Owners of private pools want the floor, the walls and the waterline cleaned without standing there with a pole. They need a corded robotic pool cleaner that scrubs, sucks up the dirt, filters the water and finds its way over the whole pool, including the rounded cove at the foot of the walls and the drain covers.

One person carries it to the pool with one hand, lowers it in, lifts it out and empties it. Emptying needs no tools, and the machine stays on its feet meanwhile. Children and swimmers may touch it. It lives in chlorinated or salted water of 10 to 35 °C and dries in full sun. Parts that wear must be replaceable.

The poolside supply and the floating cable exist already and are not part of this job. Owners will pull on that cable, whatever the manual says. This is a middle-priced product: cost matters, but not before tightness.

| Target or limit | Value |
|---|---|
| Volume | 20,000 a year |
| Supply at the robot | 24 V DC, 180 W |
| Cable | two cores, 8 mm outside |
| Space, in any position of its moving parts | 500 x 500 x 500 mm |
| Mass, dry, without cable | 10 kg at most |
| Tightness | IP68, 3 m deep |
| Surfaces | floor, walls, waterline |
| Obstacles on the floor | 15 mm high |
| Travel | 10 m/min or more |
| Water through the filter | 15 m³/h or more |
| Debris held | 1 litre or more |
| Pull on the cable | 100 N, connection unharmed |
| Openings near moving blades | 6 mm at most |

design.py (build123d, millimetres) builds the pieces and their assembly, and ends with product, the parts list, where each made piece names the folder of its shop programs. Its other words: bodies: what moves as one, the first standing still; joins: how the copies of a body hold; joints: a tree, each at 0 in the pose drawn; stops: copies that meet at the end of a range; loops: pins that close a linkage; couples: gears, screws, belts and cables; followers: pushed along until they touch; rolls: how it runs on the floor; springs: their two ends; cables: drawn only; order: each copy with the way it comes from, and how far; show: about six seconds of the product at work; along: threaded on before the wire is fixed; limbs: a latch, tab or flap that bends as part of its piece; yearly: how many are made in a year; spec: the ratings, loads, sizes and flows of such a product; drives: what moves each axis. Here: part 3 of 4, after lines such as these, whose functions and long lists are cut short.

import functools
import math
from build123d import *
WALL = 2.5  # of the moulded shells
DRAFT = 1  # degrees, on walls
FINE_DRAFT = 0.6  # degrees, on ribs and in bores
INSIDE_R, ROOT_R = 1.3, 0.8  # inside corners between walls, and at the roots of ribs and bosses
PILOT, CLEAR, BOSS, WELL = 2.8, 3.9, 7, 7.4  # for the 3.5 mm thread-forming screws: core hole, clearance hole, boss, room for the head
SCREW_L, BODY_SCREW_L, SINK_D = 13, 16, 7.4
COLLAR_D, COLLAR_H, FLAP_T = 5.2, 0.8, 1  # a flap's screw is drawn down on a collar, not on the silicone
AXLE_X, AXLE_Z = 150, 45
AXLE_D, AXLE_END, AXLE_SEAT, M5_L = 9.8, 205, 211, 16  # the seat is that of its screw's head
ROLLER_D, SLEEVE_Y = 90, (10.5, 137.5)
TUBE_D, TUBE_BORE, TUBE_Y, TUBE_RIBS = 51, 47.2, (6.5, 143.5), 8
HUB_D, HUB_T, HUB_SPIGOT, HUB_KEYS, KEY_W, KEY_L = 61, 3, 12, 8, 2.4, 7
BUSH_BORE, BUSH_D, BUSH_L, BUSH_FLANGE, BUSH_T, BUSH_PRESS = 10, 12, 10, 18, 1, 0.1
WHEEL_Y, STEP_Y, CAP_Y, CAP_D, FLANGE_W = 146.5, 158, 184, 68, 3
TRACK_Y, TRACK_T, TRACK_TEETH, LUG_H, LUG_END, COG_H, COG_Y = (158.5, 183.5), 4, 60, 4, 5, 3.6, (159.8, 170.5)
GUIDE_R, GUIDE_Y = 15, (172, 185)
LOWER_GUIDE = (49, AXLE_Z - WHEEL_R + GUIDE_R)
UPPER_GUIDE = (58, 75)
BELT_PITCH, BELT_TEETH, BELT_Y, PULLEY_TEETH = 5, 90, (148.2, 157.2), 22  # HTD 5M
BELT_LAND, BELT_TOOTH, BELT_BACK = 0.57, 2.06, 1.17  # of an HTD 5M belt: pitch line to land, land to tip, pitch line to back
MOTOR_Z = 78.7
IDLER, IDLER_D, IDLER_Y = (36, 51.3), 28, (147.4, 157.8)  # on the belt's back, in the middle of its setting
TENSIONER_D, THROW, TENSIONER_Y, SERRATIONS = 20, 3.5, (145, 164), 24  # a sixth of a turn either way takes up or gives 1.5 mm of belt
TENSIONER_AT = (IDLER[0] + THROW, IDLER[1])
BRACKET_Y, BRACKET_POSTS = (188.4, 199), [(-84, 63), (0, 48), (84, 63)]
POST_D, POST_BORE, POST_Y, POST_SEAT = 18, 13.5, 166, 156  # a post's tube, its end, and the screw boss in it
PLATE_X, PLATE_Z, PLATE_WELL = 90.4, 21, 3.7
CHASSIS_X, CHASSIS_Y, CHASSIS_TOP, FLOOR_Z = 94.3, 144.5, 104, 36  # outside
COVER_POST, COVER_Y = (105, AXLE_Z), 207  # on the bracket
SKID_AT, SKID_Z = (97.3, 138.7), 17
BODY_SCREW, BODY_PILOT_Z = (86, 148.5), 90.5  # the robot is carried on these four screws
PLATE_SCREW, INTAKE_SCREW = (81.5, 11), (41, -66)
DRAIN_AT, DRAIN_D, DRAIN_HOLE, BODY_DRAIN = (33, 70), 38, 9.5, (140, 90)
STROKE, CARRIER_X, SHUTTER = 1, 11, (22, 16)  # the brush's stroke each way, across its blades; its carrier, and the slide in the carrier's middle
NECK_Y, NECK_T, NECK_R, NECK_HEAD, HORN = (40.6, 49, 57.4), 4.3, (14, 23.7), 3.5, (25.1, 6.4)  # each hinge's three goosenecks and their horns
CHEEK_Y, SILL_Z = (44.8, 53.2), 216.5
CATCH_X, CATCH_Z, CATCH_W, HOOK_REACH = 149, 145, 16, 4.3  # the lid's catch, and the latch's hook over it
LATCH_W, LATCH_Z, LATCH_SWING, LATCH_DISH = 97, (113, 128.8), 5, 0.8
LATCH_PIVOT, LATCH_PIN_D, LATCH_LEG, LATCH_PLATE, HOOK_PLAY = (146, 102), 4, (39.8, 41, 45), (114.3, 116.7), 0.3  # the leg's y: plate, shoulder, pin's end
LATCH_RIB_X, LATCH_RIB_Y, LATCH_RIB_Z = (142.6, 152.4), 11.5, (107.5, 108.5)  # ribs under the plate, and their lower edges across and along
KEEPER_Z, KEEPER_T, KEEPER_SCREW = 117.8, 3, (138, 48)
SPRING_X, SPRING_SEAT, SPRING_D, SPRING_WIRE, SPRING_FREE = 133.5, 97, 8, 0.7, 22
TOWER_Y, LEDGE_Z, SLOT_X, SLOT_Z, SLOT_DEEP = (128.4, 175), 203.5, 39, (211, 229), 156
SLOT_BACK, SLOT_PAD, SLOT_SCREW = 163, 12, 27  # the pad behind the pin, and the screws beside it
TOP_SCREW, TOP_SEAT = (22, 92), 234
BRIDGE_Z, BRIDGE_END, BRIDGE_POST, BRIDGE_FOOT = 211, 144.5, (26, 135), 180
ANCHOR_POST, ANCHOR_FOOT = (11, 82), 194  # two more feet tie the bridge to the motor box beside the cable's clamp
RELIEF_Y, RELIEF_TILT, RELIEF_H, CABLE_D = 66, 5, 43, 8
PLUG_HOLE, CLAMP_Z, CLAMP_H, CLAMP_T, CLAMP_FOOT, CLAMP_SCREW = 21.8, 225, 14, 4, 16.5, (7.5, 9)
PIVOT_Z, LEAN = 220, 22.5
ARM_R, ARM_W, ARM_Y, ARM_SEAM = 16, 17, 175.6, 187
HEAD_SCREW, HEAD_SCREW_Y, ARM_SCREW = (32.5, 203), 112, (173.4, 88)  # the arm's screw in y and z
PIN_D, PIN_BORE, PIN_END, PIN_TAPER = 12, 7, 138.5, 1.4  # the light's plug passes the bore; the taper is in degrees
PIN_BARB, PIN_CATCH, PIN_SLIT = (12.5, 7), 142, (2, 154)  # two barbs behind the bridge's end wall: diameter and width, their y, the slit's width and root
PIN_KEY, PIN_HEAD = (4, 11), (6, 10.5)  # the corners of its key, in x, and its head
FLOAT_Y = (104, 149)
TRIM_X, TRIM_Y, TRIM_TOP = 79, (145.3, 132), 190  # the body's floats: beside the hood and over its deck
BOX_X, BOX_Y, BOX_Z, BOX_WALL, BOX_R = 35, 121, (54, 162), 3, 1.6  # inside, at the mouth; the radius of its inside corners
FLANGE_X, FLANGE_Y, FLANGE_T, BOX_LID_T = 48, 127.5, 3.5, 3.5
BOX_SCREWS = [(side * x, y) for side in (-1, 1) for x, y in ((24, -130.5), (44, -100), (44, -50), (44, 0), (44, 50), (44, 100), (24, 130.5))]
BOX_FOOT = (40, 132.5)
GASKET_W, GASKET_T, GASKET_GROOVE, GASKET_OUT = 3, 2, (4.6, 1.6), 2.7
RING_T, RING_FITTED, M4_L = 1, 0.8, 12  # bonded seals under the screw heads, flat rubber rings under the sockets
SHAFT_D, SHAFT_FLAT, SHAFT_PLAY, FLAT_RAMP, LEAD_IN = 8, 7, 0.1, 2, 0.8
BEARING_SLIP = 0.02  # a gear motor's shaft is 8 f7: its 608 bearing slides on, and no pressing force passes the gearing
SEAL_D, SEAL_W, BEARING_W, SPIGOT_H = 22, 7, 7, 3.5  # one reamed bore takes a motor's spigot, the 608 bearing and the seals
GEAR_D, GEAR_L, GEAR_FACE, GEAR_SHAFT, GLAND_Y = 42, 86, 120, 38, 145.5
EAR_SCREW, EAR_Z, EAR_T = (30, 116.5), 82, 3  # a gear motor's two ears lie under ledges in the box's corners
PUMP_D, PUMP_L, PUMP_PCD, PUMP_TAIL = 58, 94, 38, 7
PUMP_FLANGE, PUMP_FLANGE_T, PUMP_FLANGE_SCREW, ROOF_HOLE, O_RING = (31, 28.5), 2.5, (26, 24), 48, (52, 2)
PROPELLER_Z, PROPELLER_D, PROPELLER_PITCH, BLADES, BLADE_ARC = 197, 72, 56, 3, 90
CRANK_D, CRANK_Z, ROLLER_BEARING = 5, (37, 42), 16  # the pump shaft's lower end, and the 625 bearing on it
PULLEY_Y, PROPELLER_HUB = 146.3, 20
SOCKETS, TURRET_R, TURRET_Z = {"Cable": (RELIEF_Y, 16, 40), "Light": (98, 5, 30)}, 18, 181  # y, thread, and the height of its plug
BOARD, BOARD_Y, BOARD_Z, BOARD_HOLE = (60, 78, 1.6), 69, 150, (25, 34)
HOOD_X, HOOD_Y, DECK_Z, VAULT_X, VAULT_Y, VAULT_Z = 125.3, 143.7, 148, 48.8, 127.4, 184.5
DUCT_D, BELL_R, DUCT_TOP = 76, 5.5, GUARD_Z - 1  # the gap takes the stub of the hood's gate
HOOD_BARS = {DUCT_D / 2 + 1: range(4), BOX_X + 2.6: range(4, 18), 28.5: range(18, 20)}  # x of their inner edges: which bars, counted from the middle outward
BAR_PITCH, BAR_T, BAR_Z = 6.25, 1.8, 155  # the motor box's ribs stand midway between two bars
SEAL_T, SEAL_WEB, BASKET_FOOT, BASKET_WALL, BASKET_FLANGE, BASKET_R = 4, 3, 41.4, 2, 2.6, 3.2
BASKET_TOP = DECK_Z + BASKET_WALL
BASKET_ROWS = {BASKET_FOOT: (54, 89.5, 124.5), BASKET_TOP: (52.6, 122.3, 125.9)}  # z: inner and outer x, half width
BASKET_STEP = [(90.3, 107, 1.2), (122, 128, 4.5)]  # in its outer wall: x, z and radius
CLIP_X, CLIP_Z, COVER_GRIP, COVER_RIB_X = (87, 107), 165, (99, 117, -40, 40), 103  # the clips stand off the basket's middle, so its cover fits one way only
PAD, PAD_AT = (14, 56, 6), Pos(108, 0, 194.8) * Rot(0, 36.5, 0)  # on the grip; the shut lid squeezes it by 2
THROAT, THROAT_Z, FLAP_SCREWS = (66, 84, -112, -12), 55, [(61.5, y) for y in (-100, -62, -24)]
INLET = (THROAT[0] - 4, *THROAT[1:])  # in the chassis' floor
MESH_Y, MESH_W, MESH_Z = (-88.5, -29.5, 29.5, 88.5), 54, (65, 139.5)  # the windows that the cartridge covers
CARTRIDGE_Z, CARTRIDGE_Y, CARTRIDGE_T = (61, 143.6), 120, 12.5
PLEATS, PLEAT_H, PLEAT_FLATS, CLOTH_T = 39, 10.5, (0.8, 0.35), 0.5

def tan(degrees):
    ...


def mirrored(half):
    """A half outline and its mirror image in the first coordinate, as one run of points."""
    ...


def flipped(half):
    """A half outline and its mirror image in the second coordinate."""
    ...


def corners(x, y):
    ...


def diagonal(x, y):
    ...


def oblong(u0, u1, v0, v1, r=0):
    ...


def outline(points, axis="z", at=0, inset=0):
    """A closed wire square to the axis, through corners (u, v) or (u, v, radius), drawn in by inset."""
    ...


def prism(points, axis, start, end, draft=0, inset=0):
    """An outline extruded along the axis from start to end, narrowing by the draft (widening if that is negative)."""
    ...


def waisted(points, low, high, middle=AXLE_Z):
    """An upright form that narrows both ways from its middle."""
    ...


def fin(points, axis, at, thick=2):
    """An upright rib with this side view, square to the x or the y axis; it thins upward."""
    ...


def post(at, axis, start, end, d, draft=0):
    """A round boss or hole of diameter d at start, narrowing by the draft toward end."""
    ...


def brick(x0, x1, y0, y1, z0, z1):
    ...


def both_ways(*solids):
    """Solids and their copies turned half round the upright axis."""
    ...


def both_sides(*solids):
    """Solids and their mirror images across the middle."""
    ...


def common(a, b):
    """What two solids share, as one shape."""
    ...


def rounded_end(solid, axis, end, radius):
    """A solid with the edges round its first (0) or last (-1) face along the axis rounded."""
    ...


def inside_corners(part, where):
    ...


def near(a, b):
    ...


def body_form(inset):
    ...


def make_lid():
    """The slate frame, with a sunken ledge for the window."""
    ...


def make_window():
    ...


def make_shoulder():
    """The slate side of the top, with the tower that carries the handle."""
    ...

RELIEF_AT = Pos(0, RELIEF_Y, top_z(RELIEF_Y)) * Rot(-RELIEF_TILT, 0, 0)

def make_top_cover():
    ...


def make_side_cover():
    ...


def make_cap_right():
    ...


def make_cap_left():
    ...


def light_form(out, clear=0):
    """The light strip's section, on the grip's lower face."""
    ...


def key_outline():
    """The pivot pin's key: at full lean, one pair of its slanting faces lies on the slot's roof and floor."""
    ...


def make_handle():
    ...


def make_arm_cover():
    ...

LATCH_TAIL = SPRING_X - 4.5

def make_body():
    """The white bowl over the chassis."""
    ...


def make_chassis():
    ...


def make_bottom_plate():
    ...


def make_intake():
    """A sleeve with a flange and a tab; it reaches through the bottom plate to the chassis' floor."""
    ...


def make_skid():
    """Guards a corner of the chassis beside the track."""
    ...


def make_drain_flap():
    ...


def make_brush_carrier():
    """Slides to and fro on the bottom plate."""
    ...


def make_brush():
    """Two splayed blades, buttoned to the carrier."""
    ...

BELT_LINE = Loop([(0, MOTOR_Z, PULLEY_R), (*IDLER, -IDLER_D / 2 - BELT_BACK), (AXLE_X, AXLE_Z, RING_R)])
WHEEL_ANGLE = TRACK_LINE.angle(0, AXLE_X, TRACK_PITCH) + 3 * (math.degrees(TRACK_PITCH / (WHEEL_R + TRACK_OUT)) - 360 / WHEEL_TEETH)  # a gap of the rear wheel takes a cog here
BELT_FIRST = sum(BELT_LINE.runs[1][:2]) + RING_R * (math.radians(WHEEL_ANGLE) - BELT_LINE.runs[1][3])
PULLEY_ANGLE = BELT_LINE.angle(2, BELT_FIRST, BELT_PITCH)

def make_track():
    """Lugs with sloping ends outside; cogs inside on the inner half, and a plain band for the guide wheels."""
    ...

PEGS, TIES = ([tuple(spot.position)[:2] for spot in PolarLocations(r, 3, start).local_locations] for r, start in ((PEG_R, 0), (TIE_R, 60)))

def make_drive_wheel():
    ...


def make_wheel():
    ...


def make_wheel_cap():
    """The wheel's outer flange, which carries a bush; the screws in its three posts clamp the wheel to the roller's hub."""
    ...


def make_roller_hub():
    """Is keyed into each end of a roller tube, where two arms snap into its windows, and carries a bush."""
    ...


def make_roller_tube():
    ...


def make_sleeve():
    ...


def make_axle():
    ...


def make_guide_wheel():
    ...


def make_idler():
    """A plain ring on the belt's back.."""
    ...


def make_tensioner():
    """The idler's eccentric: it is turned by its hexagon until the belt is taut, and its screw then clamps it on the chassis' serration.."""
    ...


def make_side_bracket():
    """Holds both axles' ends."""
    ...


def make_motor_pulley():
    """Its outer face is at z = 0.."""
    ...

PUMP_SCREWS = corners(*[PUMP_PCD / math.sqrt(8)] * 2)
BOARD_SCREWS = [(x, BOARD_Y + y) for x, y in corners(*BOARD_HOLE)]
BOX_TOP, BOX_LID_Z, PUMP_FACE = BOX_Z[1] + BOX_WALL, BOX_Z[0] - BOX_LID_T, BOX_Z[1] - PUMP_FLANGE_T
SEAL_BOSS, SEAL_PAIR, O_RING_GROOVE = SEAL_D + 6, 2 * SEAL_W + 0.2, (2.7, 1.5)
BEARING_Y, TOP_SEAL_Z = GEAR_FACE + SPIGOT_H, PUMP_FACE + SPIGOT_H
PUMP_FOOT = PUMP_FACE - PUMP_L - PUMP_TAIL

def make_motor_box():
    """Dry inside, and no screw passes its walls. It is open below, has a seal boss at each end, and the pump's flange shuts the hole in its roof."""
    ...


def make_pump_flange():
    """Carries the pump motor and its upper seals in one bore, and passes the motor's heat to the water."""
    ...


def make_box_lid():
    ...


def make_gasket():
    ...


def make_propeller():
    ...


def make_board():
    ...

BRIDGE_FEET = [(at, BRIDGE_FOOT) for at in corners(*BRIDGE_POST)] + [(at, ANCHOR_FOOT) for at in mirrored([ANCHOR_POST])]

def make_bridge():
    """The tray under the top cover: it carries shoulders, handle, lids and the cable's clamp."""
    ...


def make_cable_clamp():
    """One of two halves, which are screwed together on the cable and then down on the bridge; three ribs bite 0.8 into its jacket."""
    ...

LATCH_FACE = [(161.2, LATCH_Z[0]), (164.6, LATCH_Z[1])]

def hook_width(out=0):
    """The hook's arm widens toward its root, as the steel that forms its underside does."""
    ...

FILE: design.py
def make_latch():
    """A rocker on two legs: the dished face is pressed in, the tail goes down on its spring and the hook leaves the lid's catch."""
    (px, pz), (z0, z1), (low, high), (edge, shoulder, end) = LATCH_PIVOT, LATCH_Z, LATCH_PLATE, LATCH_LEG
    (x0, _), (x1, _), level, hook, under = *LATCH_FACE, (low + high) / 2, CATCH_X - 4.7, CATCH_Z + HOOK_PLAY
    with BuildPart() as latch:
        add(prism([*LATCH_FACE, (x1 - 2.8, z1), (x0 - 2.3, level), (x0 - 2.3, z0)], "y", -60, 60))
        add(prism(mirrored([(LATCH_W / 2 - 0.5, z0, 7), (LATCH_W / 2 + 1, z1 + 4)]), "x", 150, 170), mode=Mode.INTERSECT)
        dish = prism(mirrored([(LATCH_W / 2 - 1.5, 0.8, 6), (LATCH_W / 2 + 0.8, 32)]), "z", 0.1, -LATCH_DISH, 80)
        add(Plane((x0, 0, z0), x_dir=(0, 1, 0), z_dir=(z1 - z0, 0, x0 - x1)) * dish, mode=Mode.SUBTRACT)
        add([brick(LATCH_TAIL, x0 - 1.6, -edge, edge, low, high), brick(LATCH_TAIL, LATCH_TAIL + 2.4, -10, 10, level, KEEPER_Z)])
        fillet(inside_corners(latch.part, lambda p: x0 - 3 < p.X < x0 - 1.5), ROOT_R)
        # Ribs lead the lid's pull from the hook to the legs and the tail
        half = (high - low) / 2
        add([prism(oblong(x - half, x + half, 0.5 - edge, edge - 0.5), "z", level, LATCH_RIB_Z[0], FINE_DRAFT) for x in LATCH_RIB_X])
        add(both_sides(prism(oblong(LATCH_TAIL + 0.5, LATCH_RIB_X[1], LATCH_RIB_Y - half, LATCH_RIB_Y + half), "z", level, LATCH_RIB_Z[1], FINE_DRAFT)))
        fillet(inside_corners(latch.part, lambda p: LATCH_TAIL + 1 < p.X < x0 - 5 and abs(p.Y) < edge - 1 and LATCH_RIB_Z[1] + 1 < p.Z < level), ROOT_R)
        side = [(px + u, z, r) for u, z, r in mirrored([(7, high, 0), (3.3, pz + 6, 0), (3, pz - 3, 2.5)])]
        leg = common(prism([(edge - 2.4, high), (edge, high), (shoulder, pz - 3), (shoulder - 2.4, pz - 3)], "x", px - 8, px + 8), prism(side, "y", 30, 50))
        add(both_sides(leg, post(LATCH_PIVOT, "y", edge, end, LATCH_PIN_D)))
        add(brick(hook - 0.4, hook + HOOK_REACH + 2.5, -CATCH_W / 2 - 2.2, CATCH_W / 2 + 2.2, 105, 125), mode=Mode.SUBTRACT)
        arm = prism([(hook - 3.8, level), (hook - 0.4, level), (hook, under), (hook + HOOK_REACH, under), (hook + HOOK_REACH, under + 1),
                     (hook - 0.5, CATCH_Z + 5), (hook - 2.4, CATCH_Z + 5)], "y", -10, 10)
        add([common(arm, hook_width()), post((SPRING_X, 0), "z", level, low - 3, 3.8, DRAFT)])
    return latch.part


def make_latch_keeper():
    """Two tongues hold the latch's pins down; the latch's tail rests against it."""
    (px, pz), (_, shoulder, end) = LATCH_PIVOT, LATCH_LEG
    plan = oblong(SPRING_X - 6.5, px + 8, -KEEPER_SCREW[1] - 6.5, KEEPER_SCREW[1] + 6.5, 3)
    with BuildPart() as keeper:
        add(prism(plan, "z", 0, KEEPER_T + 6, DRAFT))
        add([prism(plan, "z", KEEPER_T, KEEPER_T + 7, -DRAFT, 2.3), prism(oblong(CATCH_X - 11.5, CATCH_X + 0.5, -CATCH_W / 2 - 1.5, CATCH_W / 2 + 1.5, 1.5), "z", -1, 5),
             *[post(at, "z", -1, 5, CLEAR) for at in flipped([KEEPER_SCREW])]], mode=Mode.SUBTRACT)
        add(both_sides(prism(oblong(px - 2, px + 2, shoulder + 0.9, end), "z", 1, pz + LATCH_PIN_D / 2 + 0.2 - KEEPER_Z, FINE_DRAFT)))
    return keeper.part


SPRING_FITTED = LATCH_PLATE[0] - SPRING_SEAT


def make_latch_spring():
    with BuildPart() as spring:
        with BuildSketch():
            Circle(SPRING_D / 2)
            Circle(SPRING_D / 2 - SPRING_WIRE, mode=Mode.SUBTRACT)
        extrude(amount=SPRING_FITTED)
    return spring.part


def make_strain_relief():
    """Buttoned into the top cover, in a hole that the plug passes; slots in turn let it bend."""
    neck = PLUG_HOLE / 2 - 0.4
    with BuildPart() as relief:
        with BuildSketch(Plane.XZ):
            Polygon((CABLE_D / 2 + 0.1, 0.5), (neck - 3, 0.5), (neck - 2.6, -7), (neck - 0.1, -7), (neck + 1.1, -3.5), (neck + 1.1, -3), (neck, -3), (neck, 0), (12.5, 0),
                    (12.5, 2.5), (10.5, 4.5), (10, 6), (8.4, RELIEF_H - 3), (9.8, RELIEF_H - 2.4), (9.8, RELIEF_H), (CABLE_D / 2 + 0.5, RELIEF_H), align=None)
        revolve(axis=Axis.Z)
        with BuildSketch(Plane.YZ):
            with Locations(*[(0, 12 + 8.4 * k) for k in range(4)]):
                Rectangle(10.5, 2)
            with Locations(*[(y, 7.8 + 8.4 * k) for k in range(4) for y in (-7.5, 7.5)]):
                Rectangle(10, 2)
        extrude(amount=14, both=True, mode=Mode.SUBTRACT)
    return relief.part


def make_pivot_pin():
    """Keyed in the arm and snapped into the bridge."""
    head, (x, z), (barb, width), (slit, root) = ARM_Y + 4.1, PIN_HEAD, PIN_BARB, PIN_SLIT
    with BuildPart() as pin:
        add([post((0, 0), "y", SLOT_BACK + 1, PIN_END, PIN_D, PIN_TAPER), prism(key_outline(), "y", SLOT_BACK + 0.4, head + WALL, -FINE_DRAFT),
             prism(oblong(-x, x, -z, z, 2), "y", head, head + WALL)])
        barbs = post((0, 0), "y", PIN_CATCH - 0.6, PIN_END, barb, 20).fuse(post((0, 0), "y", PIN_CATCH - 0.6, PIN_CATCH, barb))
        add(common(barbs, prism(oblong(-PIN_D, PIN_D, -width / 2, width / 2), "y", PIN_CATCH, PIN_END, DRAFT)))
        add(prism(mirrored([(slit / 2, root + slit / 2, slit / 2 - 0.1), (slit / 2 + 0.2, PIN_END - 1)]), "z", -PIN_D, PIN_D), mode=Mode.SUBTRACT)
        add([post((0, 0), "y", SLOT_BACK + 3.5, PIN_END - 1, PIN_BORE, -FINE_DRAFT), prism(key_outline(), "y", SLOT_BACK + 3, 190, -FINE_DRAFT, 2.6)], mode=Mode.SUBTRACT)
    return pin.part


def make_float():
    """Closed-cell foam, pressed between the arm cover's two screw wells.."""
    with BuildPart() as block:
        add(prism(mirrored([(25, 226, 4), (36, 203), (36, 192, 6), (27, 174, 20), (15, 166, 5)]), "y", FLOAT_Y[1], FLOAT_Y[0], DRAFT))
        add([post((s * HEAD_SCREW[0], HEAD_SCREW[1]), "y", FLOAT_Y[0] - 1, FLOAT_Y[1] + 1, WELL + 2.4) for s in (-1, 1)], mode=Mode.SUBTRACT)
    return block.part


def make_trim_float():
    """Closed-cell foam between hood and body, which leaves the robot about 0.3 kg of weight in the water.."""
    (low, high), foot = TRIM_Y, CHASSIS_TOP + WALL
    with BuildPart() as block:
        add([prism(oblong(-TRIM_X, TRIM_X, low - 1.4, 200), "z", TRIM_TOP, foot, DRAFT), prism(oblong(-TRIM_X, TRIM_X, high, 200), "z", TRIM_TOP, DECK_Z + 1, DRAFT)])
        add(body_form(WALL + 1), mode=Mode.INTERSECT)
        add([prism(oblong(x - 6.3, x + 6.3, 120, y + 6.3, 6), "z", TRIM_TOP, DECK_Z, -DRAFT) for x, y in mirrored([BRIDGE_POST])], mode=Mode.SUBTRACT)
    return block.part


# Hood and filters


def hood_form(inset, foot):
    """A deck round the baskets, a vault over the motor box, and on it the bell mouth and barrel round the propeller."""
    deck = prism(oblong(-HOOD_X, HOOD_X, -HOOD_Y, HOOD_Y, 6), "z", DECK_Z - inset, foot, -DRAFT, inset)
    vault = prism(oblong(-VAULT_X, VAULT_X, -VAULT_Y, VAULT_Y, 6), "z", DECK_Z - 4, VAULT_Z - inset, DRAFT, inset)
    barrel = post((0, 0), "z", VAULT_Z - 2 * WALL, DUCT_TOP, DUCT_D + 0.7 + 2 * (WALL - inset), FINE_DRAFT)
    form = rounded_end(deck, Axis.Z, -1, INSIDE_R).fuse(rounded_end(vault, Axis.Z, -1, INSIDE_R + WALL - inset), barrel)
    form = form.fillet(INSIDE_R, inside_corners(form, lambda p: near(p.Z, DECK_Z - inset)))
    return form.fillet(BELL_R - WALL + inset, inside_corners(form, lambda p: near(p.Z, VAULT_Z - inset)))


def make_hood():
    """Shuts the room that the pump draws from, so that nearly all of its water comes in by the filters. Its bars keep fingers from the propeller while a filter is out."""
    foot, (x0, x1, y), (sx, sy) = CHASSIS_TOP + WALL, BASKET_ROWS[BASKET_TOP], BODY_SCREW
    bars = [prism(oblong(edge, VAULT_X, at - BAR_T / 2, at + BAR_T / 2), "z", VAULT_Z + 4, BAR_Z, FINE_DRAFT)
            for edge, spots in HOOD_BARS.items() for at in [BAR_PITCH * (k + 0.5) for k in spots]]
    with BuildPart() as hood:
        add(hood_form(0, foot))
        add(both_ways(*both_sides(prism(oblong(sx - 6, sx + 6, HOOD_Y - 3, sy + 4.5, 3), "z", foot, foot + WALL))))
        add([hood_form(WALL, foot - 1).cut(*both_ways(*both_sides(*bars))), *both_ways(prism(oblong(x0, x1, -y, y, BASKET_R), "z", DECK_Z - WALL - 2, DECK_Z + 1, -FINE_DRAFT, -0.35))], mode=Mode.SUBTRACT)
        holes = [post(at, "z", DECK_Z - WALL - 0.5, DECK_Z + 1, 11) for at in corners(*BRIDGE_POST)] + [post(at, "z", 100, 112, CLEAR) for at in corners(*BODY_SCREW)]
        holes += [post(at, "z", VAULT_Z - 5, VAULT_Z + 1, BOSS + 1.6) for at in mirrored([ANCHOR_POST])]
        add(holes + [post((0, at), "z", VAULT_Z - 5, VAULT_Z + 1, d + 7.2) for at, d, _ in SOCKETS.values()], mode=Mode.SUBTRACT)
    return hood.part


def make_inlet_seal():
    """Soft sponge, between the chassis' floor and a basket's throat."""
    with BuildPart() as seal:
        add(prism(oblong(*INLET, 2), "z", 0, SEAL_T, inset=-SEAL_WEB))
        add(prism(oblong(*INLET, 2), "z", 0, SEAL_T), mode=Mode.SUBTRACT)
    return seal.part


def basket_form(inset):
    """Narrow between the motor box and the rollers, wider over them; its rounded foot leads it to its seat."""
    (low, (x0, x1, y0)), (high, (x2, x3, y1)) = BASKET_ROWS.items()
    over, foot = 2 * inset, BASKET_R + 0.4  # a room runs on past the rim
    side = [(x0, low, foot), (x1, low, foot), *BASKET_STEP, (x3, high + over), (x2 - over * tan(BASKET_LEAN), high + over)]
    form = common(prism(side, "y", -130, 130, inset=inset), prism(mirrored([(y0, low - 5), (y1, high + 5)]), "x", 40, 130, inset=inset)).solid()
    return form.fillet(BASKET_R - inset, [e for e in form.edges() if abs(e.center().Y) > y0 - 5 and e.center().Z < high - 1])


BASKET_LEAN = math.degrees(math.atan2(BASKET_ROWS[BASKET_FOOT][0] - BASKET_ROWS[BASKET_TOP][0], BASKET_TOP - BASKET_FOOT))  # of the wall with the windows
CARTRIDGE_X = BASKET_ROWS[BASKET_FOOT][0] + BASKET_WALL + 0.1 - (CARTRIDGE_Z[0] - BASKET_FOOT) * tan(BASKET_LEAN)
CARTRIDGE_H, CARTRIDGE_FLOOR = CARTRIDGE_Z[1] - CARTRIDGE_Z[0], 1.5
BASKET_RIM = BASKET_ROWS[BASKET_TOP][2] + BASKET_FLANGE


def make_basket():
    """Hangs by its flange in the hood's deck. The cartridge slides down behind two ribs onto two steps, and two clips hold the cover."""
    floor, (x0, x1, y), rim = BASKET_FOOT + BASKET_WALL, BASKET_ROWS[BASKET_TOP], BASKET_RIM
    with BuildPart() as basket:
        add([basket_form(0), prism(oblong(x0, x1, -y, y, BASKET_R), "z", DECK_Z, BASKET_TOP, inset=-BASKET_FLANGE)])
        clip = [(rim - 0.7, DECK_Z), (rim + 1.3, DECK_Z), (rim + 1.5, CLIP_Z + 0.1), (rim + 2.6, CLIP_Z + 0.1), (rim + 2.6, CLIP_Z + 0.6), (rim + 1.6, CLIP_Z + 3),
                (rim + 1.5, CLIP_Z + 9), (rim - 0.1, CLIP_Z + 9)]
        add(both_sides(common(prism(clip, "x", 70, 120), waisted(oblong(*CLIP_X, 120, 150), DECK_Z, CLIP_Z + 9, CLIP_Z + 0.6))))
        add(basket_form(BASKET_WALL), mode=Mode.SUBTRACT)
        chamfer(basket.faces().filter_by(Plane.XY).filter_by_position(Axis.Z, BASKET_TOP - 0.1, BASKET_TOP + 0.1).sort_by(SortBy.AREA)[-1].inner_wires()[0].edges(), 0.6)
        add([prism(oblong(*THROAT, 2), "z", THROAT_Z, floor - 1, -DRAFT, -1.5), *[post(at, "z", THROAT_Z, floor - 1, BOSS + 0.5, -DRAFT) for at in FLAP_SCREWS]])
        add([post(at, "z", THROAT_Z, THROAT_Z + COLLAR_H, COLLAR_D) for at in FLAP_SCREWS])
        x, edge, seat = CARTRIDGE_X + CARTRIDGE_T + 0.1, CARTRIDGE_Y, CARTRIDGE_Z[0] + 0.1
        ribs = [prism(oblong(x - 0.2, x + 2.8, edge - 4.5, y + 2), "z", floor - 1, CARTRIDGE_Z[1] - 4, FINE_DRAFT),
                fin([(edge - 3, floor - 1), (y + 2, floor - 1), (y + 2, seat + 30), (edge + 0.4, seat + 15), (edge + 0.2, seat), (edge - 2.6, seat)], "x", x - 6)]
        add(both_sides(*[common(rib, basket_form(1)) for rib in ribs]))
        fillet(inside_corners(basket.part, lambda p: edge + 2 < abs(p.Y) < y - 2 and seat < p.Z < DECK_Z - 10), ROOT_R)
        add([prism(oblong(*THROAT, 2), "z", THROAT_Z + 1, 30, -DRAFT), *[post(at, "z", floor - 0.7, 60, PILOT) for at in FLAP_SCREWS]], mode=Mode.SUBTRACT)
        add([prism(oblong(y - MESH_W / 2, y + MESH_W / 2, *MESH_Z, 3), "x", 45, 60) for y in MESH_Y], mode=Mode.SUBTRACT)
    return basket.part


def cartridge_room(start, end, inset=0):
    return prism(oblong(0, CARTRIDGE_H, -CARTRIDGE_Y, CARTRIDGE_Y), "z", start, end, -FINE_DRAFT, BASKET_WALL + inset)


def make_cartridge_frame():
    """A tray with the basket's windows; x runs up the wall. It is deeper at its top, so that the basket's ribs wedge it against the wall."""
    deep, low = CARTRIDGE_T + CARTRIDGE_H * tan(BASKET_LEAN + FINE_DRAFT), CARTRIDGE_Z[0]
    with BuildPart() as frame:
        add(prism(oblong(0, CARTRIDGE_H, -CARTRIDGE_Y, CARTRIDGE_Y, 1), "z", 0, deep, FINE_DRAFT))
        add(prism([(0, 0), (CARTRIDGE_H, 0), (CARTRIDGE_H, deep), (0, CARTRIDGE_T)], "y", -130, 130), mode=Mode.INTERSECT)
        add([cartridge_room(CARTRIDGE_FLOOR, deep + 1), *[prism(oblong(MESH_Z[0] - low, MESH_Z[1] - low, y - MESH_W / 2, y + MESH_W / 2, 3), "z", -1, 3) for y in MESH_Y]],
            mode=Mode.SUBTRACT)
    return frame.part


CLOTH_X, CLOTH_Y = (BASKET_WALL + 0.05, CARTRIDGE_H - BASKET_WALL - 0.05), CARTRIDGE_Y - BASKET_WALL - 0.05


def pleat_line(trough, crest, z):
    """A face of the pleated cloth, in y and z, by the half widths of its flats."""
    pitch = 2 * CLOTH_Y / PLEATS
    folds = ((trough, 0), (pitch / 2 - crest, PLEAT_H - CLOTH_T), (pitch / 2 + crest, PLEAT_H - CLOTH_T), (pitch - trough, 0))
    return [(-CLOTH_Y, z), *[(k * pitch + u - CLOTH_Y, z + v) for k in range(PLEATS) for u, v in folds], (CLOTH_Y, z)]


def make_filter_cloth():
    """Microfibre, pleated hot, and bedded in its frame with hot melt."""
    with BuildPart() as cloth:
        add(prism([*pleat_line(*PLEAT_FLATS, 0), *pleat_line(*PLEAT_FLATS[::-1], CLOTH_T)[::-1]], "x", *CLOTH_X))
    return cloth.part

def grip_form(inset):
    """The cover's grip, whose flat top slopes with the window over it."""
    grip = prism(oblong(*COVER_GRIP, 8), "z", BASKET_TOP - (1 if inset else 0), 215, DRAFT, inset).cut(PAD_AT * brick(-50, 50, -50, 50, -inset, 50))
    return rounded_end(grip.solid(), Axis.Z, -1, INSIDE_R)


def make_basket_cover():
    """The clips come up through its two loops, so that its hollow grip lifts the whole filter; its ramps steer that past the open lid's hinges."""
    x0, x1, y = BASKET_ROWS[BASKET_TOP]
    plan, top, eye = oblong(x0, x1, -y, y, 6), BASKET_TOP + BASKET_WALL, oblong(CLIP_X[0] - 0.4, CLIP_X[1] + 0.4, y + 0.4, BASKET_RIM + 1.7, 0.3)
    with BuildPart() as cover:
        add([prism(oblong(x0, x1, -y, y, BASKET_R), "z", BASKET_TOP, top, inset=-1.5), prism(plan, "z", BASKET_TOP + 1, BASKET_TOP - 6, DRAFT, BASKET_WALL + 0.3)])
        add(prism(plan, "z", BASKET_TOP, BASKET_TOP - 7, -FINE_DRAFT, BASKET_WALL + 2.3), mode=Mode.SUBTRACT)
        fillet(inside_corners(cover.part, lambda p: near(p.Z, BASKET_TOP)), ROOT_R + 0.1)
        ramp = [(x0 - 1.5, top - 1), (x0 - 1.5, top), (x0 + 14.5, top + 16), (x0 + 16, top + 16), (x0 + 16.5, top - 1)]
        add([grip_form(0), *both_sides(prism(eye, "z", BASKET_TOP, CLIP_Z, FINE_DRAFT, -2.2), *[fin(ramp, "y", at) for at in (CHEEK_Y[0], NECK_Y[-1])])])
        # A rib leads the filter's weight from each loop to the grip
        rib = oblong(COVER_RIB_X - BASKET_WALL / 2, COVER_RIB_X + BASKET_WALL / 2, -y, y)
        add(prism(rib, "z", top - 1, CLIP_Z, FINE_DRAFT))
        fillet(inside_corners(cover.part, lambda p: p.X > COVER_GRIP[0] - 1 and abs(p.Y) < y - 10), INSIDE_R)
        add([grip_form(BASKET_WALL), post((COVER_GRIP[0] + 6, PAD[1] / 2 + 4), "z", 190, 215, 2.5), *both_sides(prism(eye, "z", BASKET_TOP - 0.1, CLIP_Z + 1, -FINE_DRAFT))],
            mode=Mode.SUBTRACT)
    return cover.part


def make_grip_pad():
    """Sponge, by which the shut lid presses the filter on its seal."""
    with BuildPart() as pad:
        with BuildSketch():
            RectangleRounded(PAD[0], PAD[1], 2)
        extrude(amount=PAD[2])
    return pad.part


FLAP = oblong(FLAP_SCREWS[0][0] - 5.2, THROAT[1] + 2.5, THROAT[2] - 3, THROAT[3] + 3, 2)


def make_inlet_flap():
    with BuildPart() as flap:
        with BuildSketch():
            add(Face(outline(FLAP)))
            with Locations(*FLAP_SCREWS):
                Circle(COLLAR_D / 2 + 0.1, mode=Mode.SUBTRACT)
        extrude(amount=FLAP_T)
    return flap.part


# Bought parts


def turned(*profile):
    """A solid of revolution about z, through (radius, z) points."""
    with BuildPart() as piece:
        with BuildSketch(Plane.XZ):
            Polygon(*profile, align=None)
        revolve(axis=Axis.Z)
    return piece.part


def pan_screw(d, length, head, high, point):
    with BuildPart() as screw:
        add(turned((0, -length), (point[0] / 2, -length), (d / 2, point[1] - length), (d / 2, 0), (head / 2, 0), (head / 2, 0.55 * high), (0.33 * head, high), (0, high)))
        with BuildSketch(Plane.XY.offset(high)):
            Rectangle(0.55 * head, 0.14 * head)
            Rectangle(0.14 * head, 0.55 * head)
        extrude(amount=-0.6 * high, mode=Mode.SUBTRACT)
    return screw.part


def make_screw():
    return pan_screw(3.5, SCREW_L, 6.6, 2.9, (0.7, 2.8))


def make_body_screw():
    return pan_screw(3.5, BODY_SCREW_L, 6.6, 2.9, (0.7, 2.8))


def make_sunk_screw():
    with BuildPart() as screw:
        add(turned((0, -SCREW_L), (0.35, -SCREW_L), (1.75, 2.8 - SCREW_L), (1.75, -1.75), (3.5, 0), (0, 0)))
        with BuildSketch():
            Rectangle(3.6, 0.9)
            Rectangle(0.9, 3.6)
        extrude(amount=-1.3, mode=Mode.SUBTRACT)
    return screw.part


def make_m4_screw():
    return pan_screw(4, M4_L, 8, 3.1, (3.1, 0.5))


def make_m5_screw():
    return pan_screw(5, M5_L, 9.5, 3.7, (3.8, 0.6))


def make_m3_screw():
    return pan_screw(3, 6, 5.6, 2.4, (2.3, 0.4))


def ring(bore, d, high):
    return turned((bore / 2, 0), (d / 2, 0), (d / 2, high), (bore / 2, high))


WASHER_T, FLAP_WASHER_T = 0.8, 0.5


def make_shaft_washer():
    return ring(4.3, 12, 1)


def make_crank_washer():
    return ring(3.2, 7, 0.5)


def make_plate_washer():
    return ring(3.7, 11, WASHER_T)


def make_flap_washer():
    return ring(3.7, 8, FLAP_WASHER_T)


def make_bonded_ring():
    return ring(6, 9, RING_T)


def make_bonded_lip():
    return turned((2.3, -0.13), (2.7, -0.13), (3, 0.1), (3, RING_T - 0.1), (2.7, RING_T + 0.13), (2.3, RING_T + 0.13))


def make_socket_ring(d):
    return ring(d, d + min(d, 6), RING_T)


def make_o_ring():
    with BuildPart() as o_ring:
        Torus(sum(O_RING) / 2, O_RING[1] / 2)
    return o_ring.part


def make_bush():
    low = BUSH_T - BUSH_L
    return turned((BUSH_BORE / 2, low), (BUSH_D / 2 - 0.45, low), (BUSH_D / 2, low + 0.8), (BUSH_D / 2, 0), (BUSH_FLANGE / 2, 0), (BUSH_FLANGE / 2, BUSH_T),
                  (BUSH_BORE / 2 + 0.3, BUSH_T), (BUSH_BORE / 2, BUSH_T - 0.3))


def make_bearing_inner(bore, d, width):
    return ring(bore, d, width)


def make_bearing_outer(bore, d, width):
    """With its seals, which lie below the rings' faces."""
    r, land = d / 2, 0.4 * d
    return turned((bore / 2, 0.3), (land, 0.3), (land, 0), (r - 0.3, 0), (r, 0.3), (r, width - 0.3), (r - 0.3, width), (land, width), (land, width - 0.3), (bore / 2, width - 0.3))


def make_shaft_seal():
    """The open side, with the spring, faces the water at +z."""
    r, outer = SHAFT_D / 2, SEAL_D / 2
    return turned((outer - 0.3, 0), (outer, 0.7), (outer, SEAL_W - 0.7), (outer - 0.3, SEAL_W), (outer - 1.5, SEAL_W), (outer - 1.5, 2), (r + 2.6, 2), (r + 1.7, 3.5),
                  (r + 2.3, 4.6), (r + 2.2, 6), (r + 1.4, 6.6), (r, 5), (r + 1.1, 2), (r + 2.6, 0))


def make_belt():
    shape = mirrored([(1.6, -0.4), (1.25, 1.3), (0.55, BELT_TOOTH)])
    with BuildPart() as belt:
        with BuildSketch():
            add(Face(BELT_LINE.wire(BELT_BACK), [BELT_LINE.wire(-BELT_LAND)]))
        extrude(amount=BELT_Y[1] - BELT_Y[0], dir=(0, 0, 1))
        tooth = lambda s: Face(Wire.make_polygon([BELT_LINE.point(s + along, -BELT_LAND - deep) for along, deep in shape]))
        add([Solid.extrude(tooth(BELT_FIRST + k * BELT_PITCH), (0, 0, BELT_Y[1] - BELT_Y[0])) for k in range(BELT_TEETH)])
    return belt.part


def spigot(face, high):
    """The run of a motor's profile round a hollow spigot, from its bore outward."""
    r, way = SEAL_D / 2 - 0.02, math.copysign(1, high)
    return [(SHAFT_D / 2 + 0.05, face), (r - 2, face), (r - 2, face + high), (r - 0.6, face + high), (r, face + high - 0.6 * way), (r, face)]


def make_gear_motor():
    """Two planetary stages, the motor and its encoder, behind the face at z = 0; it is mounted by its spigot and two ears."""
    r, (x, y), top = GEAR_D / 2, EAR_SCREW, MOTOR_Z - EAR_Z
    with BuildPart() as motor:
        add(turned(*spigot(0, SPIGOT_H), (r - 0.5, 0), (r, -0.5), (r, -32), (r - 1, -32), (r - 1, -35), (r - 0.2, -35), (r - 0.2, -GEAR_L + 10), (r - 3, -GEAR_L + 8),
                   (r - 3, -GEAR_L), (0, -GEAR_L), (0, -15.1), (SHAFT_D / 2 + 0.05, -15.1)))
        add([prism(oblong(s * 15, s * (x + 3.3), -10, 0, 3.3), "y", top, top + EAR_T) for s in (-1, 1)])
        add([post((s * x, y - GEAR_FACE), "y", top - 1, top + EAR_T + 1, CLEAR) for s in (-1, 1)], mode=Mode.SUBTRACT)
    return motor.part


def motor_shaft(low, flat, end, d=SHAFT_D):
    """Its ends are chamfered and its flat runs out in a ramp, so that the seals' lips pass unharmed; its upper end is tapped M4."""
    r, x = d / 2, SHAFT_FLAT - SHAFT_D / 2
    shaft = turned((0, low), (r - 0.4, low), (r, low + LEAD_IN), (r, end - LEAD_IN), (r - 0.5, end), (2, end), (2, end - 12), (0, end - 12))
    return shaft.cut(prism([(2 * r - x, flat - 2 * FLAT_RAMP), (x, flat), (x, end - LEAD_IN), (x - 0.4, end), (x - 0.4, end + 1), (2 * r - x, end + 1)], "y", -5, 5))


GEAR_SHAFT_END, PUMP_SHAFT_END = GEAR_SHAFT - 0.2, PROPELLER_Z + PROPELLER_HUB - 0.2 - PUMP_FACE


def make_gear_shaft():
    with BuildPart() as shaft:
        add(motor_shaft(-15, PULLEY_Y - GEAR_FACE, GEAR_SHAFT_END, SHAFT_D - BEARING_SLIP))
    return shaft.part


def make_pump_motor():
    r = PUMP_D / 2
    with BuildPart() as motor:
        add(turned(*spigot(0, SPIGOT_H), (r - 3, 0), (r - 1, -2), (r - 1, -10), (r, -10), (r, -PUMP_L + 14), (r - 1, -PUMP_L + 14), (r - 1, -PUMP_L),
                   *spigot(-PUMP_L, -PUMP_TAIL)[::-1]))
        add([post(at, "z", 0, -10, 4) for at in PUMP_SCREWS], mode=Mode.SUBTRACT)
    return motor.part


def make_pump_shaft():
    """Its lower end is turned down to a crank pin, which is tapped M3."""
    low, high = (z - PUMP_FACE for z in CRANK_Z)
    with BuildPart() as shaft:
        add([motor_shaft(high, PROPELLER_Z - PUMP_FACE, PUMP_SHAFT_END), post((0, STROKE), "z", low + 0.6, high + 1, CRANK_D),
             post((0, STROKE), "z", low + 0.6, low + 0.1, CRANK_D, 30)])
        add(post((0, STROKE), "z", low, low + 8, 3), mode=Mode.SUBTRACT)
    return shaft.part


def make_cable_socket():
    r = SOCKETS["Cable"][1] / 2
    return turned((0, -12), (r, -12), (r, 0), (r + 3, 0), (r + 3, 4), (r + 1, 4), (r + 1, 14), (r - 1.5, 14), (r - 1.5, 4), (0, 4))


def make_cable_plug():
    r, high = SOCKETS["Cable"][1] / 2, SOCKETS["Cable"][2]
    return turned((0, 4.5), (r - 1.55, 4.5), (r - 1.55, 14), (r + 1, 14), (r + 1, 6), (r + 2.5, 6), (r + 2.5, 22), (r, 25), (r - 1.5, 26), (r - 3, high), (0, high))


def make_light_socket():
    """An M5 connector to IEC 61076-2-105."""
    r = SOCKETS["Light"][1] / 2
    return turned((0, -12), (r, -12), (r, 0), (r + 2.5, 0), (r + 2.5, 4), (r, 4), (r, 10), (r - 0.9, 10), (r - 0.9, 4), (0, 4))


def make_light_plug():
    r, high = SOCKETS["Light"][1] / 2, SOCKETS["Light"][2]
    return turned((0, 4.5), (r - 0.95, 4.5), (r - 0.95, 10), (r, 10), (r, 6), (r + 0.75, 6), (r + 0.75, high - 7), (r - 0.5, high), (0, high))


def make_socket_nut(d):
    with BuildPart() as nut:
        with BuildSketch():
            RegularPolygon(d / 2 + 2, 6, major_radius=False)
            Circle(d / 2, mode=Mode.SUBTRACT)
        extrude(amount=4.5)
    return nut.part


def make_light_strip():
    with BuildPart() as strip:
        add(light_form(0.5))
    return strip.part


def make_desiccant():
    """A sachet, lying on a gear motor's can."""
    with BuildPart() as bag:
        with Locations((0, 0, GEAR_D / 2 + 1.5)):
            Box(26, 36, 11)
        fillet(bag.edges(), 3)
        add(post((0, 0), "y", -30, 30, GEAR_D - 0.35), mode=Mode.SUBTRACT)
    return bag.part


# Where the pieces stand

PAIR = [Pos(), Rot(0, 0, 180)]
HANDLE_AT = Pos(0, 0, PIVOT_Z) * Rot(0, -LEAN, 0)
SIDES = {"right": 1, "left": -1}
ROLLERS = {f"{end} {name} roller": (x, side) for end, x in (("rear", AXLE_X), ("front", -AXLE_X)) for name, side in SIDES.items()}
GUIDES = {f"{level} {end} {name} guide": (way * x, z, side) for level, (x, z) in (("lower", LOWER_GUIDE), ("upper", UPPER_GUIDE))
          for end, way in (("rear", 1), ("front", -1)) for name, side in SIDES.items()}
HUB_Y = (TUBE_Y[0] - HUB_T, TUBE_Y[1] + HUB_T)
SOCKET_Z, CLAMP_AT = TURRET_Z + RING_FITTED, Pos(0, RELIEF_Y, CLAMP_Z)
CARTRIDGE_AT = Pos(CARTRIDGE_X, 0, CARTRIDGE_Z[0]) * Rot(0, -BASKET_LEAN, 0) * Plane((0, 0, 0), x_dir=(0, 0, 1), z_dir=(1, 0, 0)).location


def across(x, y, z, way, angle=0):
    """A piece's z axis along y, the one way or the other; its x axis rises by the angle."""
    return Plane((x, y, z), x_dir=(math.cos(math.radians(angle)), 0, math.sin(math.radians(angle))), z_dir=(0, way, 0)).location


def on_rollers(y, way=1):
    """On each of the four rollers, y from the middle, pointing outward or inward; wheels mesh with their tracks."""
    return [across(x, side * y, AXLE_Z, side * way, WHEEL_ANGLE if x > 0 else 180 - WHEEL_ANGLE) for x, side in ROLLERS.values()]


def on_motors(y, angle=PULLEY_ANGLE):
    return [across(0, side * y, MOTOR_Z, side, angle) for side in SIDES.values()]


def on_sides(spots, y, way=1):
    """At spots (x, z) of the right side, and turned half round to the left."""
    return [turn * across(x, y, z, way) for turn in PAIR for x, z in spots]


def from_above(spots, z):
    return [Pos(x, y, z) for x, y in spots]


def from_below(spots, z):
    return [Pos(x, y, z) * Rot(180, 0, 0) for x, y in spots]


if __name__ == "__main__":
    screw, m4_screw, shaft_washer, bush, shaft_seal = make_screw(), make_m4_screw(), make_shaft_washer(), make_bush(), make_shaft_seal()
    lid, window, shoulder, side_cover, cap_right, cap_left = make_lid(), make_window(), make_shoulder(), make_side_cover(), make_cap_right(), make_cap_left()
    intake, skid, drain_flap, latch, keeper, spring = make_intake(), make_skid(), make_drain_flap(), make_latch(), make_latch_keeper(), make_latch_spring()
    axle, tube, sleeve, hub, wheel, wheel_cap = make_axle(), make_roller_tube(), make_sleeve(), make_roller_hub(), make_wheel(), make_wheel_cap()
    track, belt, guide_wheel, bracket, pulley, m5_screw = make_track(), make_belt(), make_guide_wheel(), make_side_bracket(), make_motor_pulley(), make_m5_screw()
    gear_motor, gear_shaft, idler, tensioner, plate_washer = make_gear_motor(), make_gear_shaft(), make_idler(), make_tensioner(), make_plate_washer()
    bearing_inner, bearing_outer, crank_w = make_bearing_inner(SHAFT_D, 12.5, BEARING_W), make_bearing_outer(12.7, SEAL_D, BEARING_W), CRANK_Z[1] - CRANK_Z[0]
    basket, basket_cover, cartridge_frame, cloth, inlet_flap = make_basket(), make_basket_cover(), make_cartridge_frame(), make_filter_cloth(), make_inlet_flap()
    arm_cover, pivot_pin, foam, sunk_screw, grip_pad = make_arm_cover(), make_pivot_pin(), make_float(), make_sunk_screw(), make_grip_pad()
    bonded_ring, bonded_lip, flap_washer, inlet_seal, trim_float = make_bonded_ring(), make_bonded_lip(), make_flap_washer(), make_inlet_seal(), make_trim_float()
    drive_wheel, body_screw, clamp, (cable_y, cable_d, _), (light_y, light_d, _) = make_drive_wheel(), make_body_screw(), make_cable_clamp(), *SOCKETS.values()
    pulley_end, propeller_top = GEAR_FACE + GEAR_SHAFT, PROPELLER_Z + PROPELLER_HUB
    on_tensioners = lambda at, y: [across(at[0], side * y, at[1], side) for side in SIDES.values()]
    assembly = Compound(children=[
        Pos() * make_chassis(),  # Chassis-1
        Pos() * make_bottom_plate(),  # Bottom plate-1
        *[at * plate_washer for at in from_below(diagonal(*PLATE_SCREW), PLATE_Z + PLATE_WELL)],  # Plate washer
        *[at * screw for at in from_below(diagonal(*PLATE_SCREW), PLATE_Z + PLATE_WELL - WASHER_T)],  # Plate screw
        *[turn * intake for turn in PAIR],  # Intake
        *[at * screw for at in from_below(diagonal(*INTAKE_SCREW), PLATE_Z + 1.5)],  # Intake screw
        *[Pos(x, y, SKID_Z) * PAIR[x < 0] * skid for x, y in corners(*SKID_AT)],  # Skid
        *[at * screw for at in from_below(corners(*SKID_AT), PLATE_Z)],  # Skid screw
        *[at * drain_flap for at in from_above(diagonal(*DRAIN_AT), FLOOR_Z - FLAP_T)],  # Drain flap
        *[at * plate_washer for at in from_below(diagonal(*DRAIN_AT), FLOOR_Z - COLLAR_H)],  # Drain washer
        *[at * screw for at in from_below(diagonal(*DRAIN_AT), FLOOR_Z - COLLAR_H - WASHER_T)],  # Drain screw
        *[turn * Pos(0, 0, FLOOR_Z + WALL) * inlet_seal for turn in PAIR],  # Inlet seal
        Pos() * make_brush_carrier(),  # Brush carrier-1
        Pos() * make_brush(),  # Brush-1
        *[across(x, 0, AXLE_Z, 1) * axle for x in (AXLE_X, -AXLE_X)],  # Axle
        *[at * tube for at in on_rollers(sum(TUBE_Y) / 2)],  # Roller tube
        *[at * sleeve for at in on_rollers(SLEEVE_Y[0])],  # Roller sleeve
        *[at * hub for at in on_rollers(HUB_Y[0]) + on_rollers(HUB_Y[1], -1)],  # Roller hub
        *[at * bush for at in on_rollers(HUB_Y[0], -1) + on_rollers(HUB_Y[1]) + on_rollers(CAP_Y + FLANGE_W)],  # Bush
        *[at * drive_wheel for at in on_rollers(WHEEL_Y)[:2]],  # Drive wheel
        *[at * wheel for at in on_rollers(WHEEL_Y)[2:]],  # Wheel
        *[at * wheel_cap for at in on_rollers(CAP_Y)],  # Wheel cap
        *[at * tie * body_screw for at in on_rollers(TUBE_Y[1]) for tie in from_below(TIES, 0)],  # Wheel screw
        *[turn * across(0, TRACK_Y[1], 0, -1) * track for turn in PAIR],  # Track
        *[across(x, side * GUIDE_Y[0], z, side) * guide_wheel for x, z, side in GUIDES.values()],  # Guide wheel
        *[turn * bracket for turn in PAIR],  # Side bracket
        *[at * screw for at in on_sides(BRACKET_POSTS, POST_SEAT + WALL)],  # Bracket screw
        *[at * idler for at in on_tensioners(IDLER, IDLER_Y[0])],  # Idler
        *[at * tensioner for at in on_tensioners(TENSIONER_AT, TENSIONER_Y[0])],  # Tensioner
        *[at * plate_washer for at in on_tensioners(TENSIONER_AT, TENSIONER_Y[1])],  # Tensioner washer
        *[at * screw for at in on_tensioners(TENSIONER_AT, TENSIONER_Y[1] + WASHER_T)],  # Tensioner screw
        *[across(0, y, 0, -1) * belt for y in (BELT_Y[1], -BELT_Y[0])],  # Drive belt
        *[at * Rot(180, 0, 0) * pulley for at in on_motors(pulley_end)],  # Motor pulley
        *[at * shaft_washer for at in on_motors(pulley_end) + [Pos(0, 0, propeller_top)]],  # Shaft washer
        *[at * m4_screw for at in on_motors(pulley_end + 1) + [Pos(0, 0, propeller_top + 1)]],  # Shaft screw with thread lock
        Pos() * make_motor_box(),  # Motor box-1
        Pos() * make_box_lid(),  # Box lid-1
        Pos(0, 0, BOX_Z[0] - GASKET_GROOVE[1]) * make_gasket(),  # Box gasket-1
        *[at * screw for at in from_below(BOX_SCREWS, BOX_LID_Z)],  # Box screw
        *[at * screw for at in from_above(corners(*BOX_FOOT), BOX_Z[0] + FLANGE_T)],  # Foot screw
        *[at * gear_motor for at in on_sides([(0, MOTOR_Z)], GEAR_FACE)],  # Gear motor
        *[at * gear_shaft for at in on_motors(GEAR_FACE)],  # Gear motor shaft
        *[at * screw for at in from_below(corners(*EAR_SCREW), EAR_Z - EAR_T)],  # Ear screw
        Pos(0, 0, PUMP_FACE) * make_pump_flange(),  # Pump flange-1
        Pos(0, 0, BOX_Z[1] + O_RING_GROOVE[1] / 2) * make_o_ring(),  # Flange O-ring-1
        *[at * screw for at in from_below(corners(*PUMP_FLANGE_SCREW), PUMP_FACE)],  # Flange screw
        *[at * bonded_ring for at in from_above(PUMP_SCREWS, BOX_Z[1])],  # Bonded seal ring
        *[at * bonded_lip for at in from_above(PUMP_SCREWS, BOX_Z[1])],  # Bonded seal lip
        *[at * m4_screw for at in from_above(PUMP_SCREWS, BOX_Z[1] + RING_T)],  # Motor screw with thread lock
        *[at * bearing_inner for at in on_motors(BEARING_Y)],  # Bearing inner ring
        *[at * bearing_outer for at in on_motors(BEARING_Y)],  # Bearing outer ring
        *[at * shaft_seal for k in (0.2, SEAL_W + 0.2)
          for at in (*on_motors(BEARING_Y + BEARING_W + k), Pos(0, 0, TOP_SEAL_Z + k), *from_below([(0, 0)], PUMP_FOOT - k))],  # Shaft seal
        Pos(0, 0, PUMP_FACE) * make_pump_motor(),  # Pump motor-1
        Pos(0, 0, PUMP_FACE) * make_pump_shaft(),  # Pump motor shaft-1
        Pos(0, 0, PROPELLER_Z) * make_propeller(),  # Propeller-1
        Pos(0, STROKE, CRANK_Z[0]) * make_bearing_inner(CRANK_D, 8.5, crank_w),  # Crank bearing inner ring-1
        Pos(0, STROKE, CRANK_Z[0]) * make_bearing_outer(8.7, ROLLER_BEARING, crank_w),  # Crank bearing outer ring-1
        Pos(0, STROKE, CRANK_Z[0] - 0.5) * make_crank_washer(),  # Crank washer-1
        Pos(0, STROKE, CRANK_Z[0] - 0.5) * Rot(180, 0, 0) * make_m3_screw(),  # Crank screw with thread lock-1
        Pos(0, BOARD_Y, BOARD_Z) * Rot(0, 180, 0) * make_board(),  # Control board-1
        *[at * screw for at in from_below(BOARD_SCREWS, BOARD_Z - BOARD[2])],  # Board screw
        Pos(0, cable_y, TURRET_Z) * make_socket_ring(cable_d),  # Cable socket ring-1
        Pos(0, cable_y, SOCKET_Z) * make_cable_socket(),  # Cable socket-1
        Pos(0, cable_y, TURRET_Z - BOX_WALL) * Rot(180, 0, 0) * make_socket_nut(cable_d),  # Cable socket nut-1
        Pos(0, cable_y, SOCKET_Z) * make_cable_plug(),  # Cable plug-1
        Pos(0, light_y, TURRET_Z) * make_socket_ring(light_d),  # Light socket ring-1
        Pos(0, light_y, SOCKET_Z) * make_light_socket(),  # Light socket-1
        Pos(0, light_y, TURRET_Z - BOX_WALL) * Rot(180, 0, 0) * make_socket_nut(light_d),  # Light socket nut-1
        Pos(0, light_y, SOCKET_Z) * make_light_plug(),  # Light plug-1
        Pos(0, 56 - GEAR_FACE, MOTOR_Z) * make_desiccant(),  # Desiccant bag-1
        Pos() * make_body(),  # Body-1
        Pos() * make_hood(),  # Hood-1
        *[at * body_screw for at in from_above(corners(*BODY_SCREW), CHASSIS_TOP + 2 * WALL)],  # Body screw
        *[turn * trim_float for turn in PAIR],  # Trim float
        *[turn * latch for turn in PAIR],  # Latch
        *[turn * Pos(SPRING_X, 0, SPRING_SEAT) * spring for turn in PAIR],  # Latch spring
        *[turn * Pos(0, 0, KEEPER_Z) * keeper for turn in PAIR],  # Latch keeper
        *[at * screw for at in from_above(corners(*KEEPER_SCREW), KEEPER_Z + KEEPER_T)],  # Keeper screw
        *[turn * side_cover for turn in PAIR],  # Side cover
        *[at * screw for at in on_sides(mirrored([COVER_POST]), COVER_Y + WALL)],  # Cover screw
        *[at * m5_screw for at in on_sides(mirrored([(AXLE_X, AXLE_Z)]), AXLE_SEAT)],  # Axle screw with nylon patch
        *[turn * cap_right for turn in PAIR],  # Corner cap right
        *[turn * cap_left for turn in PAIR],  # Corner cap left
        *[turn * basket for turn in PAIR],  # Filter basket
        *[turn * CARTRIDGE_AT * cartridge_frame for turn in PAIR],  # Cartridge frame
        *[turn * CARTRIDGE_AT * Pos(0, 0, CARTRIDGE_FLOOR) * cloth for turn in PAIR],  # Filter cloth
        *[turn * Pos(0, 0, THROAT_Z) * inlet_flap for turn in PAIR],  # Inlet flap
        *[turn * at * flap_washer for turn in PAIR for at in from_above(FLAP_SCREWS, THROAT_Z + COLLAR_H)],  # Flap washer
        *[turn * at * screw for turn in PAIR for at in from_above(FLAP_SCREWS, THROAT_Z + COLLAR_H + FLAP_WASHER_T)],  # Flap screw
        *[turn * basket_cover for turn in PAIR],  # Basket cover
        *[turn * PAD_AT * grip_pad for turn in PAIR],  # Grip pad
        Pos() * make_bridge(),  # Bridge-1
        *[Pos(*at, z + WALL) * screw for at, z in BRIDGE_FEET],  # Bridge screw
        *[CLAMP_AT * turn * clamp for turn in PAIR],  # Cable clamp
        *[CLAMP_AT * turn * Pos(3, *CLAMP_SCREW) * Rot(0, 90, 0) * screw for turn in PAIR],  # Clamp screw
        *[at * screw for at in from_above(mirrored([(CLAMP_FOOT, RELIEF_Y)]), CLAMP_Z + CLAMP_T)],  # Anchor screw
        *[turn * shoulder for turn in PAIR],  # Shoulder
        *[at * screw for at in on_sides(mirrored([(SLOT_SCREW, PIVOT_Z)]), SLOT_DEEP)],  # Shoulder screw
        *[turn * lid for turn in PAIR],  # Lid
        *[turn * window for turn in PAIR],  # Window
        Pos() * make_top_cover(),  # Top cover-1
        *[at * screw for at in from_above(corners(*TOP_SCREW), TOP_SEAT + WALL)],  # Top screw
        RELIEF_AT * make_strain_relief(),  # Strain relief-1
        HANDLE_AT * make_handle(),  # Handle-1
        HANDLE_AT * make_light_strip(),  # Light strip-1
        *[HANDLE_AT * turn * pivot_pin for turn in PAIR],  # Pivot pin
        *[HANDLE_AT * turn * foam for turn in PAIR],  # Float
        *[HANDLE_AT * turn * arm_cover for turn in PAIR],  # Arm cover
        *[HANDLE_AT * at * screw for at in on_sides(mirrored([HEAD_SCREW]), HEAD_SCREW_Y + WALL)],  # Head screw
        *[HANDLE_AT * at * sunk_screw for at in on_sides([(0, ARM_SCREW[1])], ARM_SCREW[0] + SINK_D / 2 - 3.5, -1)],  # Arm screw
    ])


def copies(name, count):
    return [f"{name}-{k + 1}" for k in range(count)]


def made(name, material, finish):
    return {name: {"folder": name.lower().replace(" ", "_"), "material": material, "finish": finish}}


def thread(d, pitch, start, end, male=False):
    return {"male": male, "d": d, "pitch": pitch, "from": list(start), "to": list(end)}


def put(names, way=None, travel=60, **more):
    """A step of assembly: one copy or several, and the way they come from."""
    return {"put": [names] if isinstance(names, str) else names, **({"from": list(way), "travel": travel} if way else {}), **more}


def from_sides(names, travel, way=1):
    """Two steps: the first half of the copies from the right, the second from the left."""
    half = len(names) // 2
    return [put(names[:half], (0, way, 0), travel), put(names[half:], (0, -way, 0), travel)]


def group(name, *steps):
    return {"group": name, "steps": list(steps)}


def hinge(name, at, axis=(0, 1, 0), **more):
    return {"name": name, "type": "hinge", "on": "frame", "moves": name, "at": list(at), "axis": list(axis), **more}


def in_handle(x, y, z):
    return list((HANDLE_AT * Pos(x, y, z)).position)


def lead(d, finish, *points):
    """A cable through points of the frame, or through (body, point) pairs."""
    stations = [p if isinstance(p[0], str) else ("frame", p) for p in points]
    spots = [Vector(*p) for _, p in stations]
    ways = [(spots[min(k + 1, len(spots) - 1)] - spots[max(k - 1, 0)]).normalized() for k in range(len(spots))]
    return {"d": d, "finish": finish, "through": [[body, list(p), list(way)] for (body, p), way in zip(stations, ways)]}


UP, DOWN = (0, 0, 1), (0, 0, -1)
WHITE, SLATE, LILAC, DARK, BLACK = "#f2f2f2 plastic", "#55616d plastic", "#a5a5b4 plastic", "#5d5d62 plastic", "black plastic"
STAINLESS = {"finish": "stainless steel", "material": "stainless steel 316"}
TAPPING_SCREWS = ["Plate", "Intake", "Skid", "Drain", "Bracket", "Tensioner", "Box", "Foot", "Ear", "Flange", "Board", "Keeper", "Cover", "Flap", "Bridge", "Clamp",
                  "Anchor", "Shoulder", "Top", "Head"]
SHAFT_SCREW, MOTOR_SCREW, CRANK_SCREW = (f"{use} screw with thread lock" for use in ("Shaft", "Motor", "Crank"))
AXLE_SCREW = "Axle screw with nylon patch"  # DIN 267-28; liquid thread lock would crack the side cover
GEAR_MOTOR = "planetary gear motor 42 mm, 24 V 20 W, two stages 49:1, 63 rpm 2 N m, spigot 22, two ears, stainless shaft 8 f7 x 38, Hall encoder, suppression capacitors"
PUMP_MOTOR = "DC motor 58 mm, 24 V 90 W, 2800 rpm 0.3 N m, spigots 22, double stainless shaft with crank pin, suppression capacitors"
BEARING, BONDED_SEAL = "BEARING 608", "bonded seal M4, 4.6 x 9 x 1, A4 and EPDM"
CRANK_BEARING = "stainless ball bearing S625-2RS, 5 x 16 x 5, with waterproof grease"

pieces = {
    **made("Chassis", "ASA", DARK),
    **made("Bottom plate", "ASA", WHITE),
    **made("Intake", "ASA", WHITE),
    **made("Skid", "acetal (POM)", LILAC),
    **made("Drain flap", "silicone", "light grey rubber"),
    **made("Inlet seal", "foam", "black rubber"),
    **made("Brush carrier", "acetal (POM)", DARK),
    **made("Brush", "TPE", LILAC),
    **made("Axle", "stainless steel 316", "stainless steel"),
    **made("Roller tube", "ABS", LILAC),
    **made("Roller sleeve", "foam", "#777573 rubber"),
    **made("Roller hub", "ABS", LILAC),
    **made("Drive wheel", "ASA", LILAC),
    **made("Wheel", "ASA", LILAC),
    **made("Wheel cap", "ASA", LILAC),
    **made("Track", "TPU", "#a5a5b4 rubber"),  # polyether, 92 Shore A
    **made("Guide wheel", "acetal (POM)", LILAC),
    **made("Side bracket", "ASA", DARK),
    **made("Idler", "acetal (POM)", DARK),
    **made("Tensioner", "ASA", DARK),
    **made("Motor pulley", "sintered stainless steel", "stainless steel"),
    **made("Motor box", "PP-GF30", BLACK),
    **made("Box lid", "PP-GF30", BLACK),
    **made("Box gasket", "rubber EPDM", "black rubber"),
    **made("Pump flange", "stainless steel 316", "stainless steel"),
    **made("Propeller", "PP-GF30", BLACK),
    **made("Control board", "FR4", "green"),
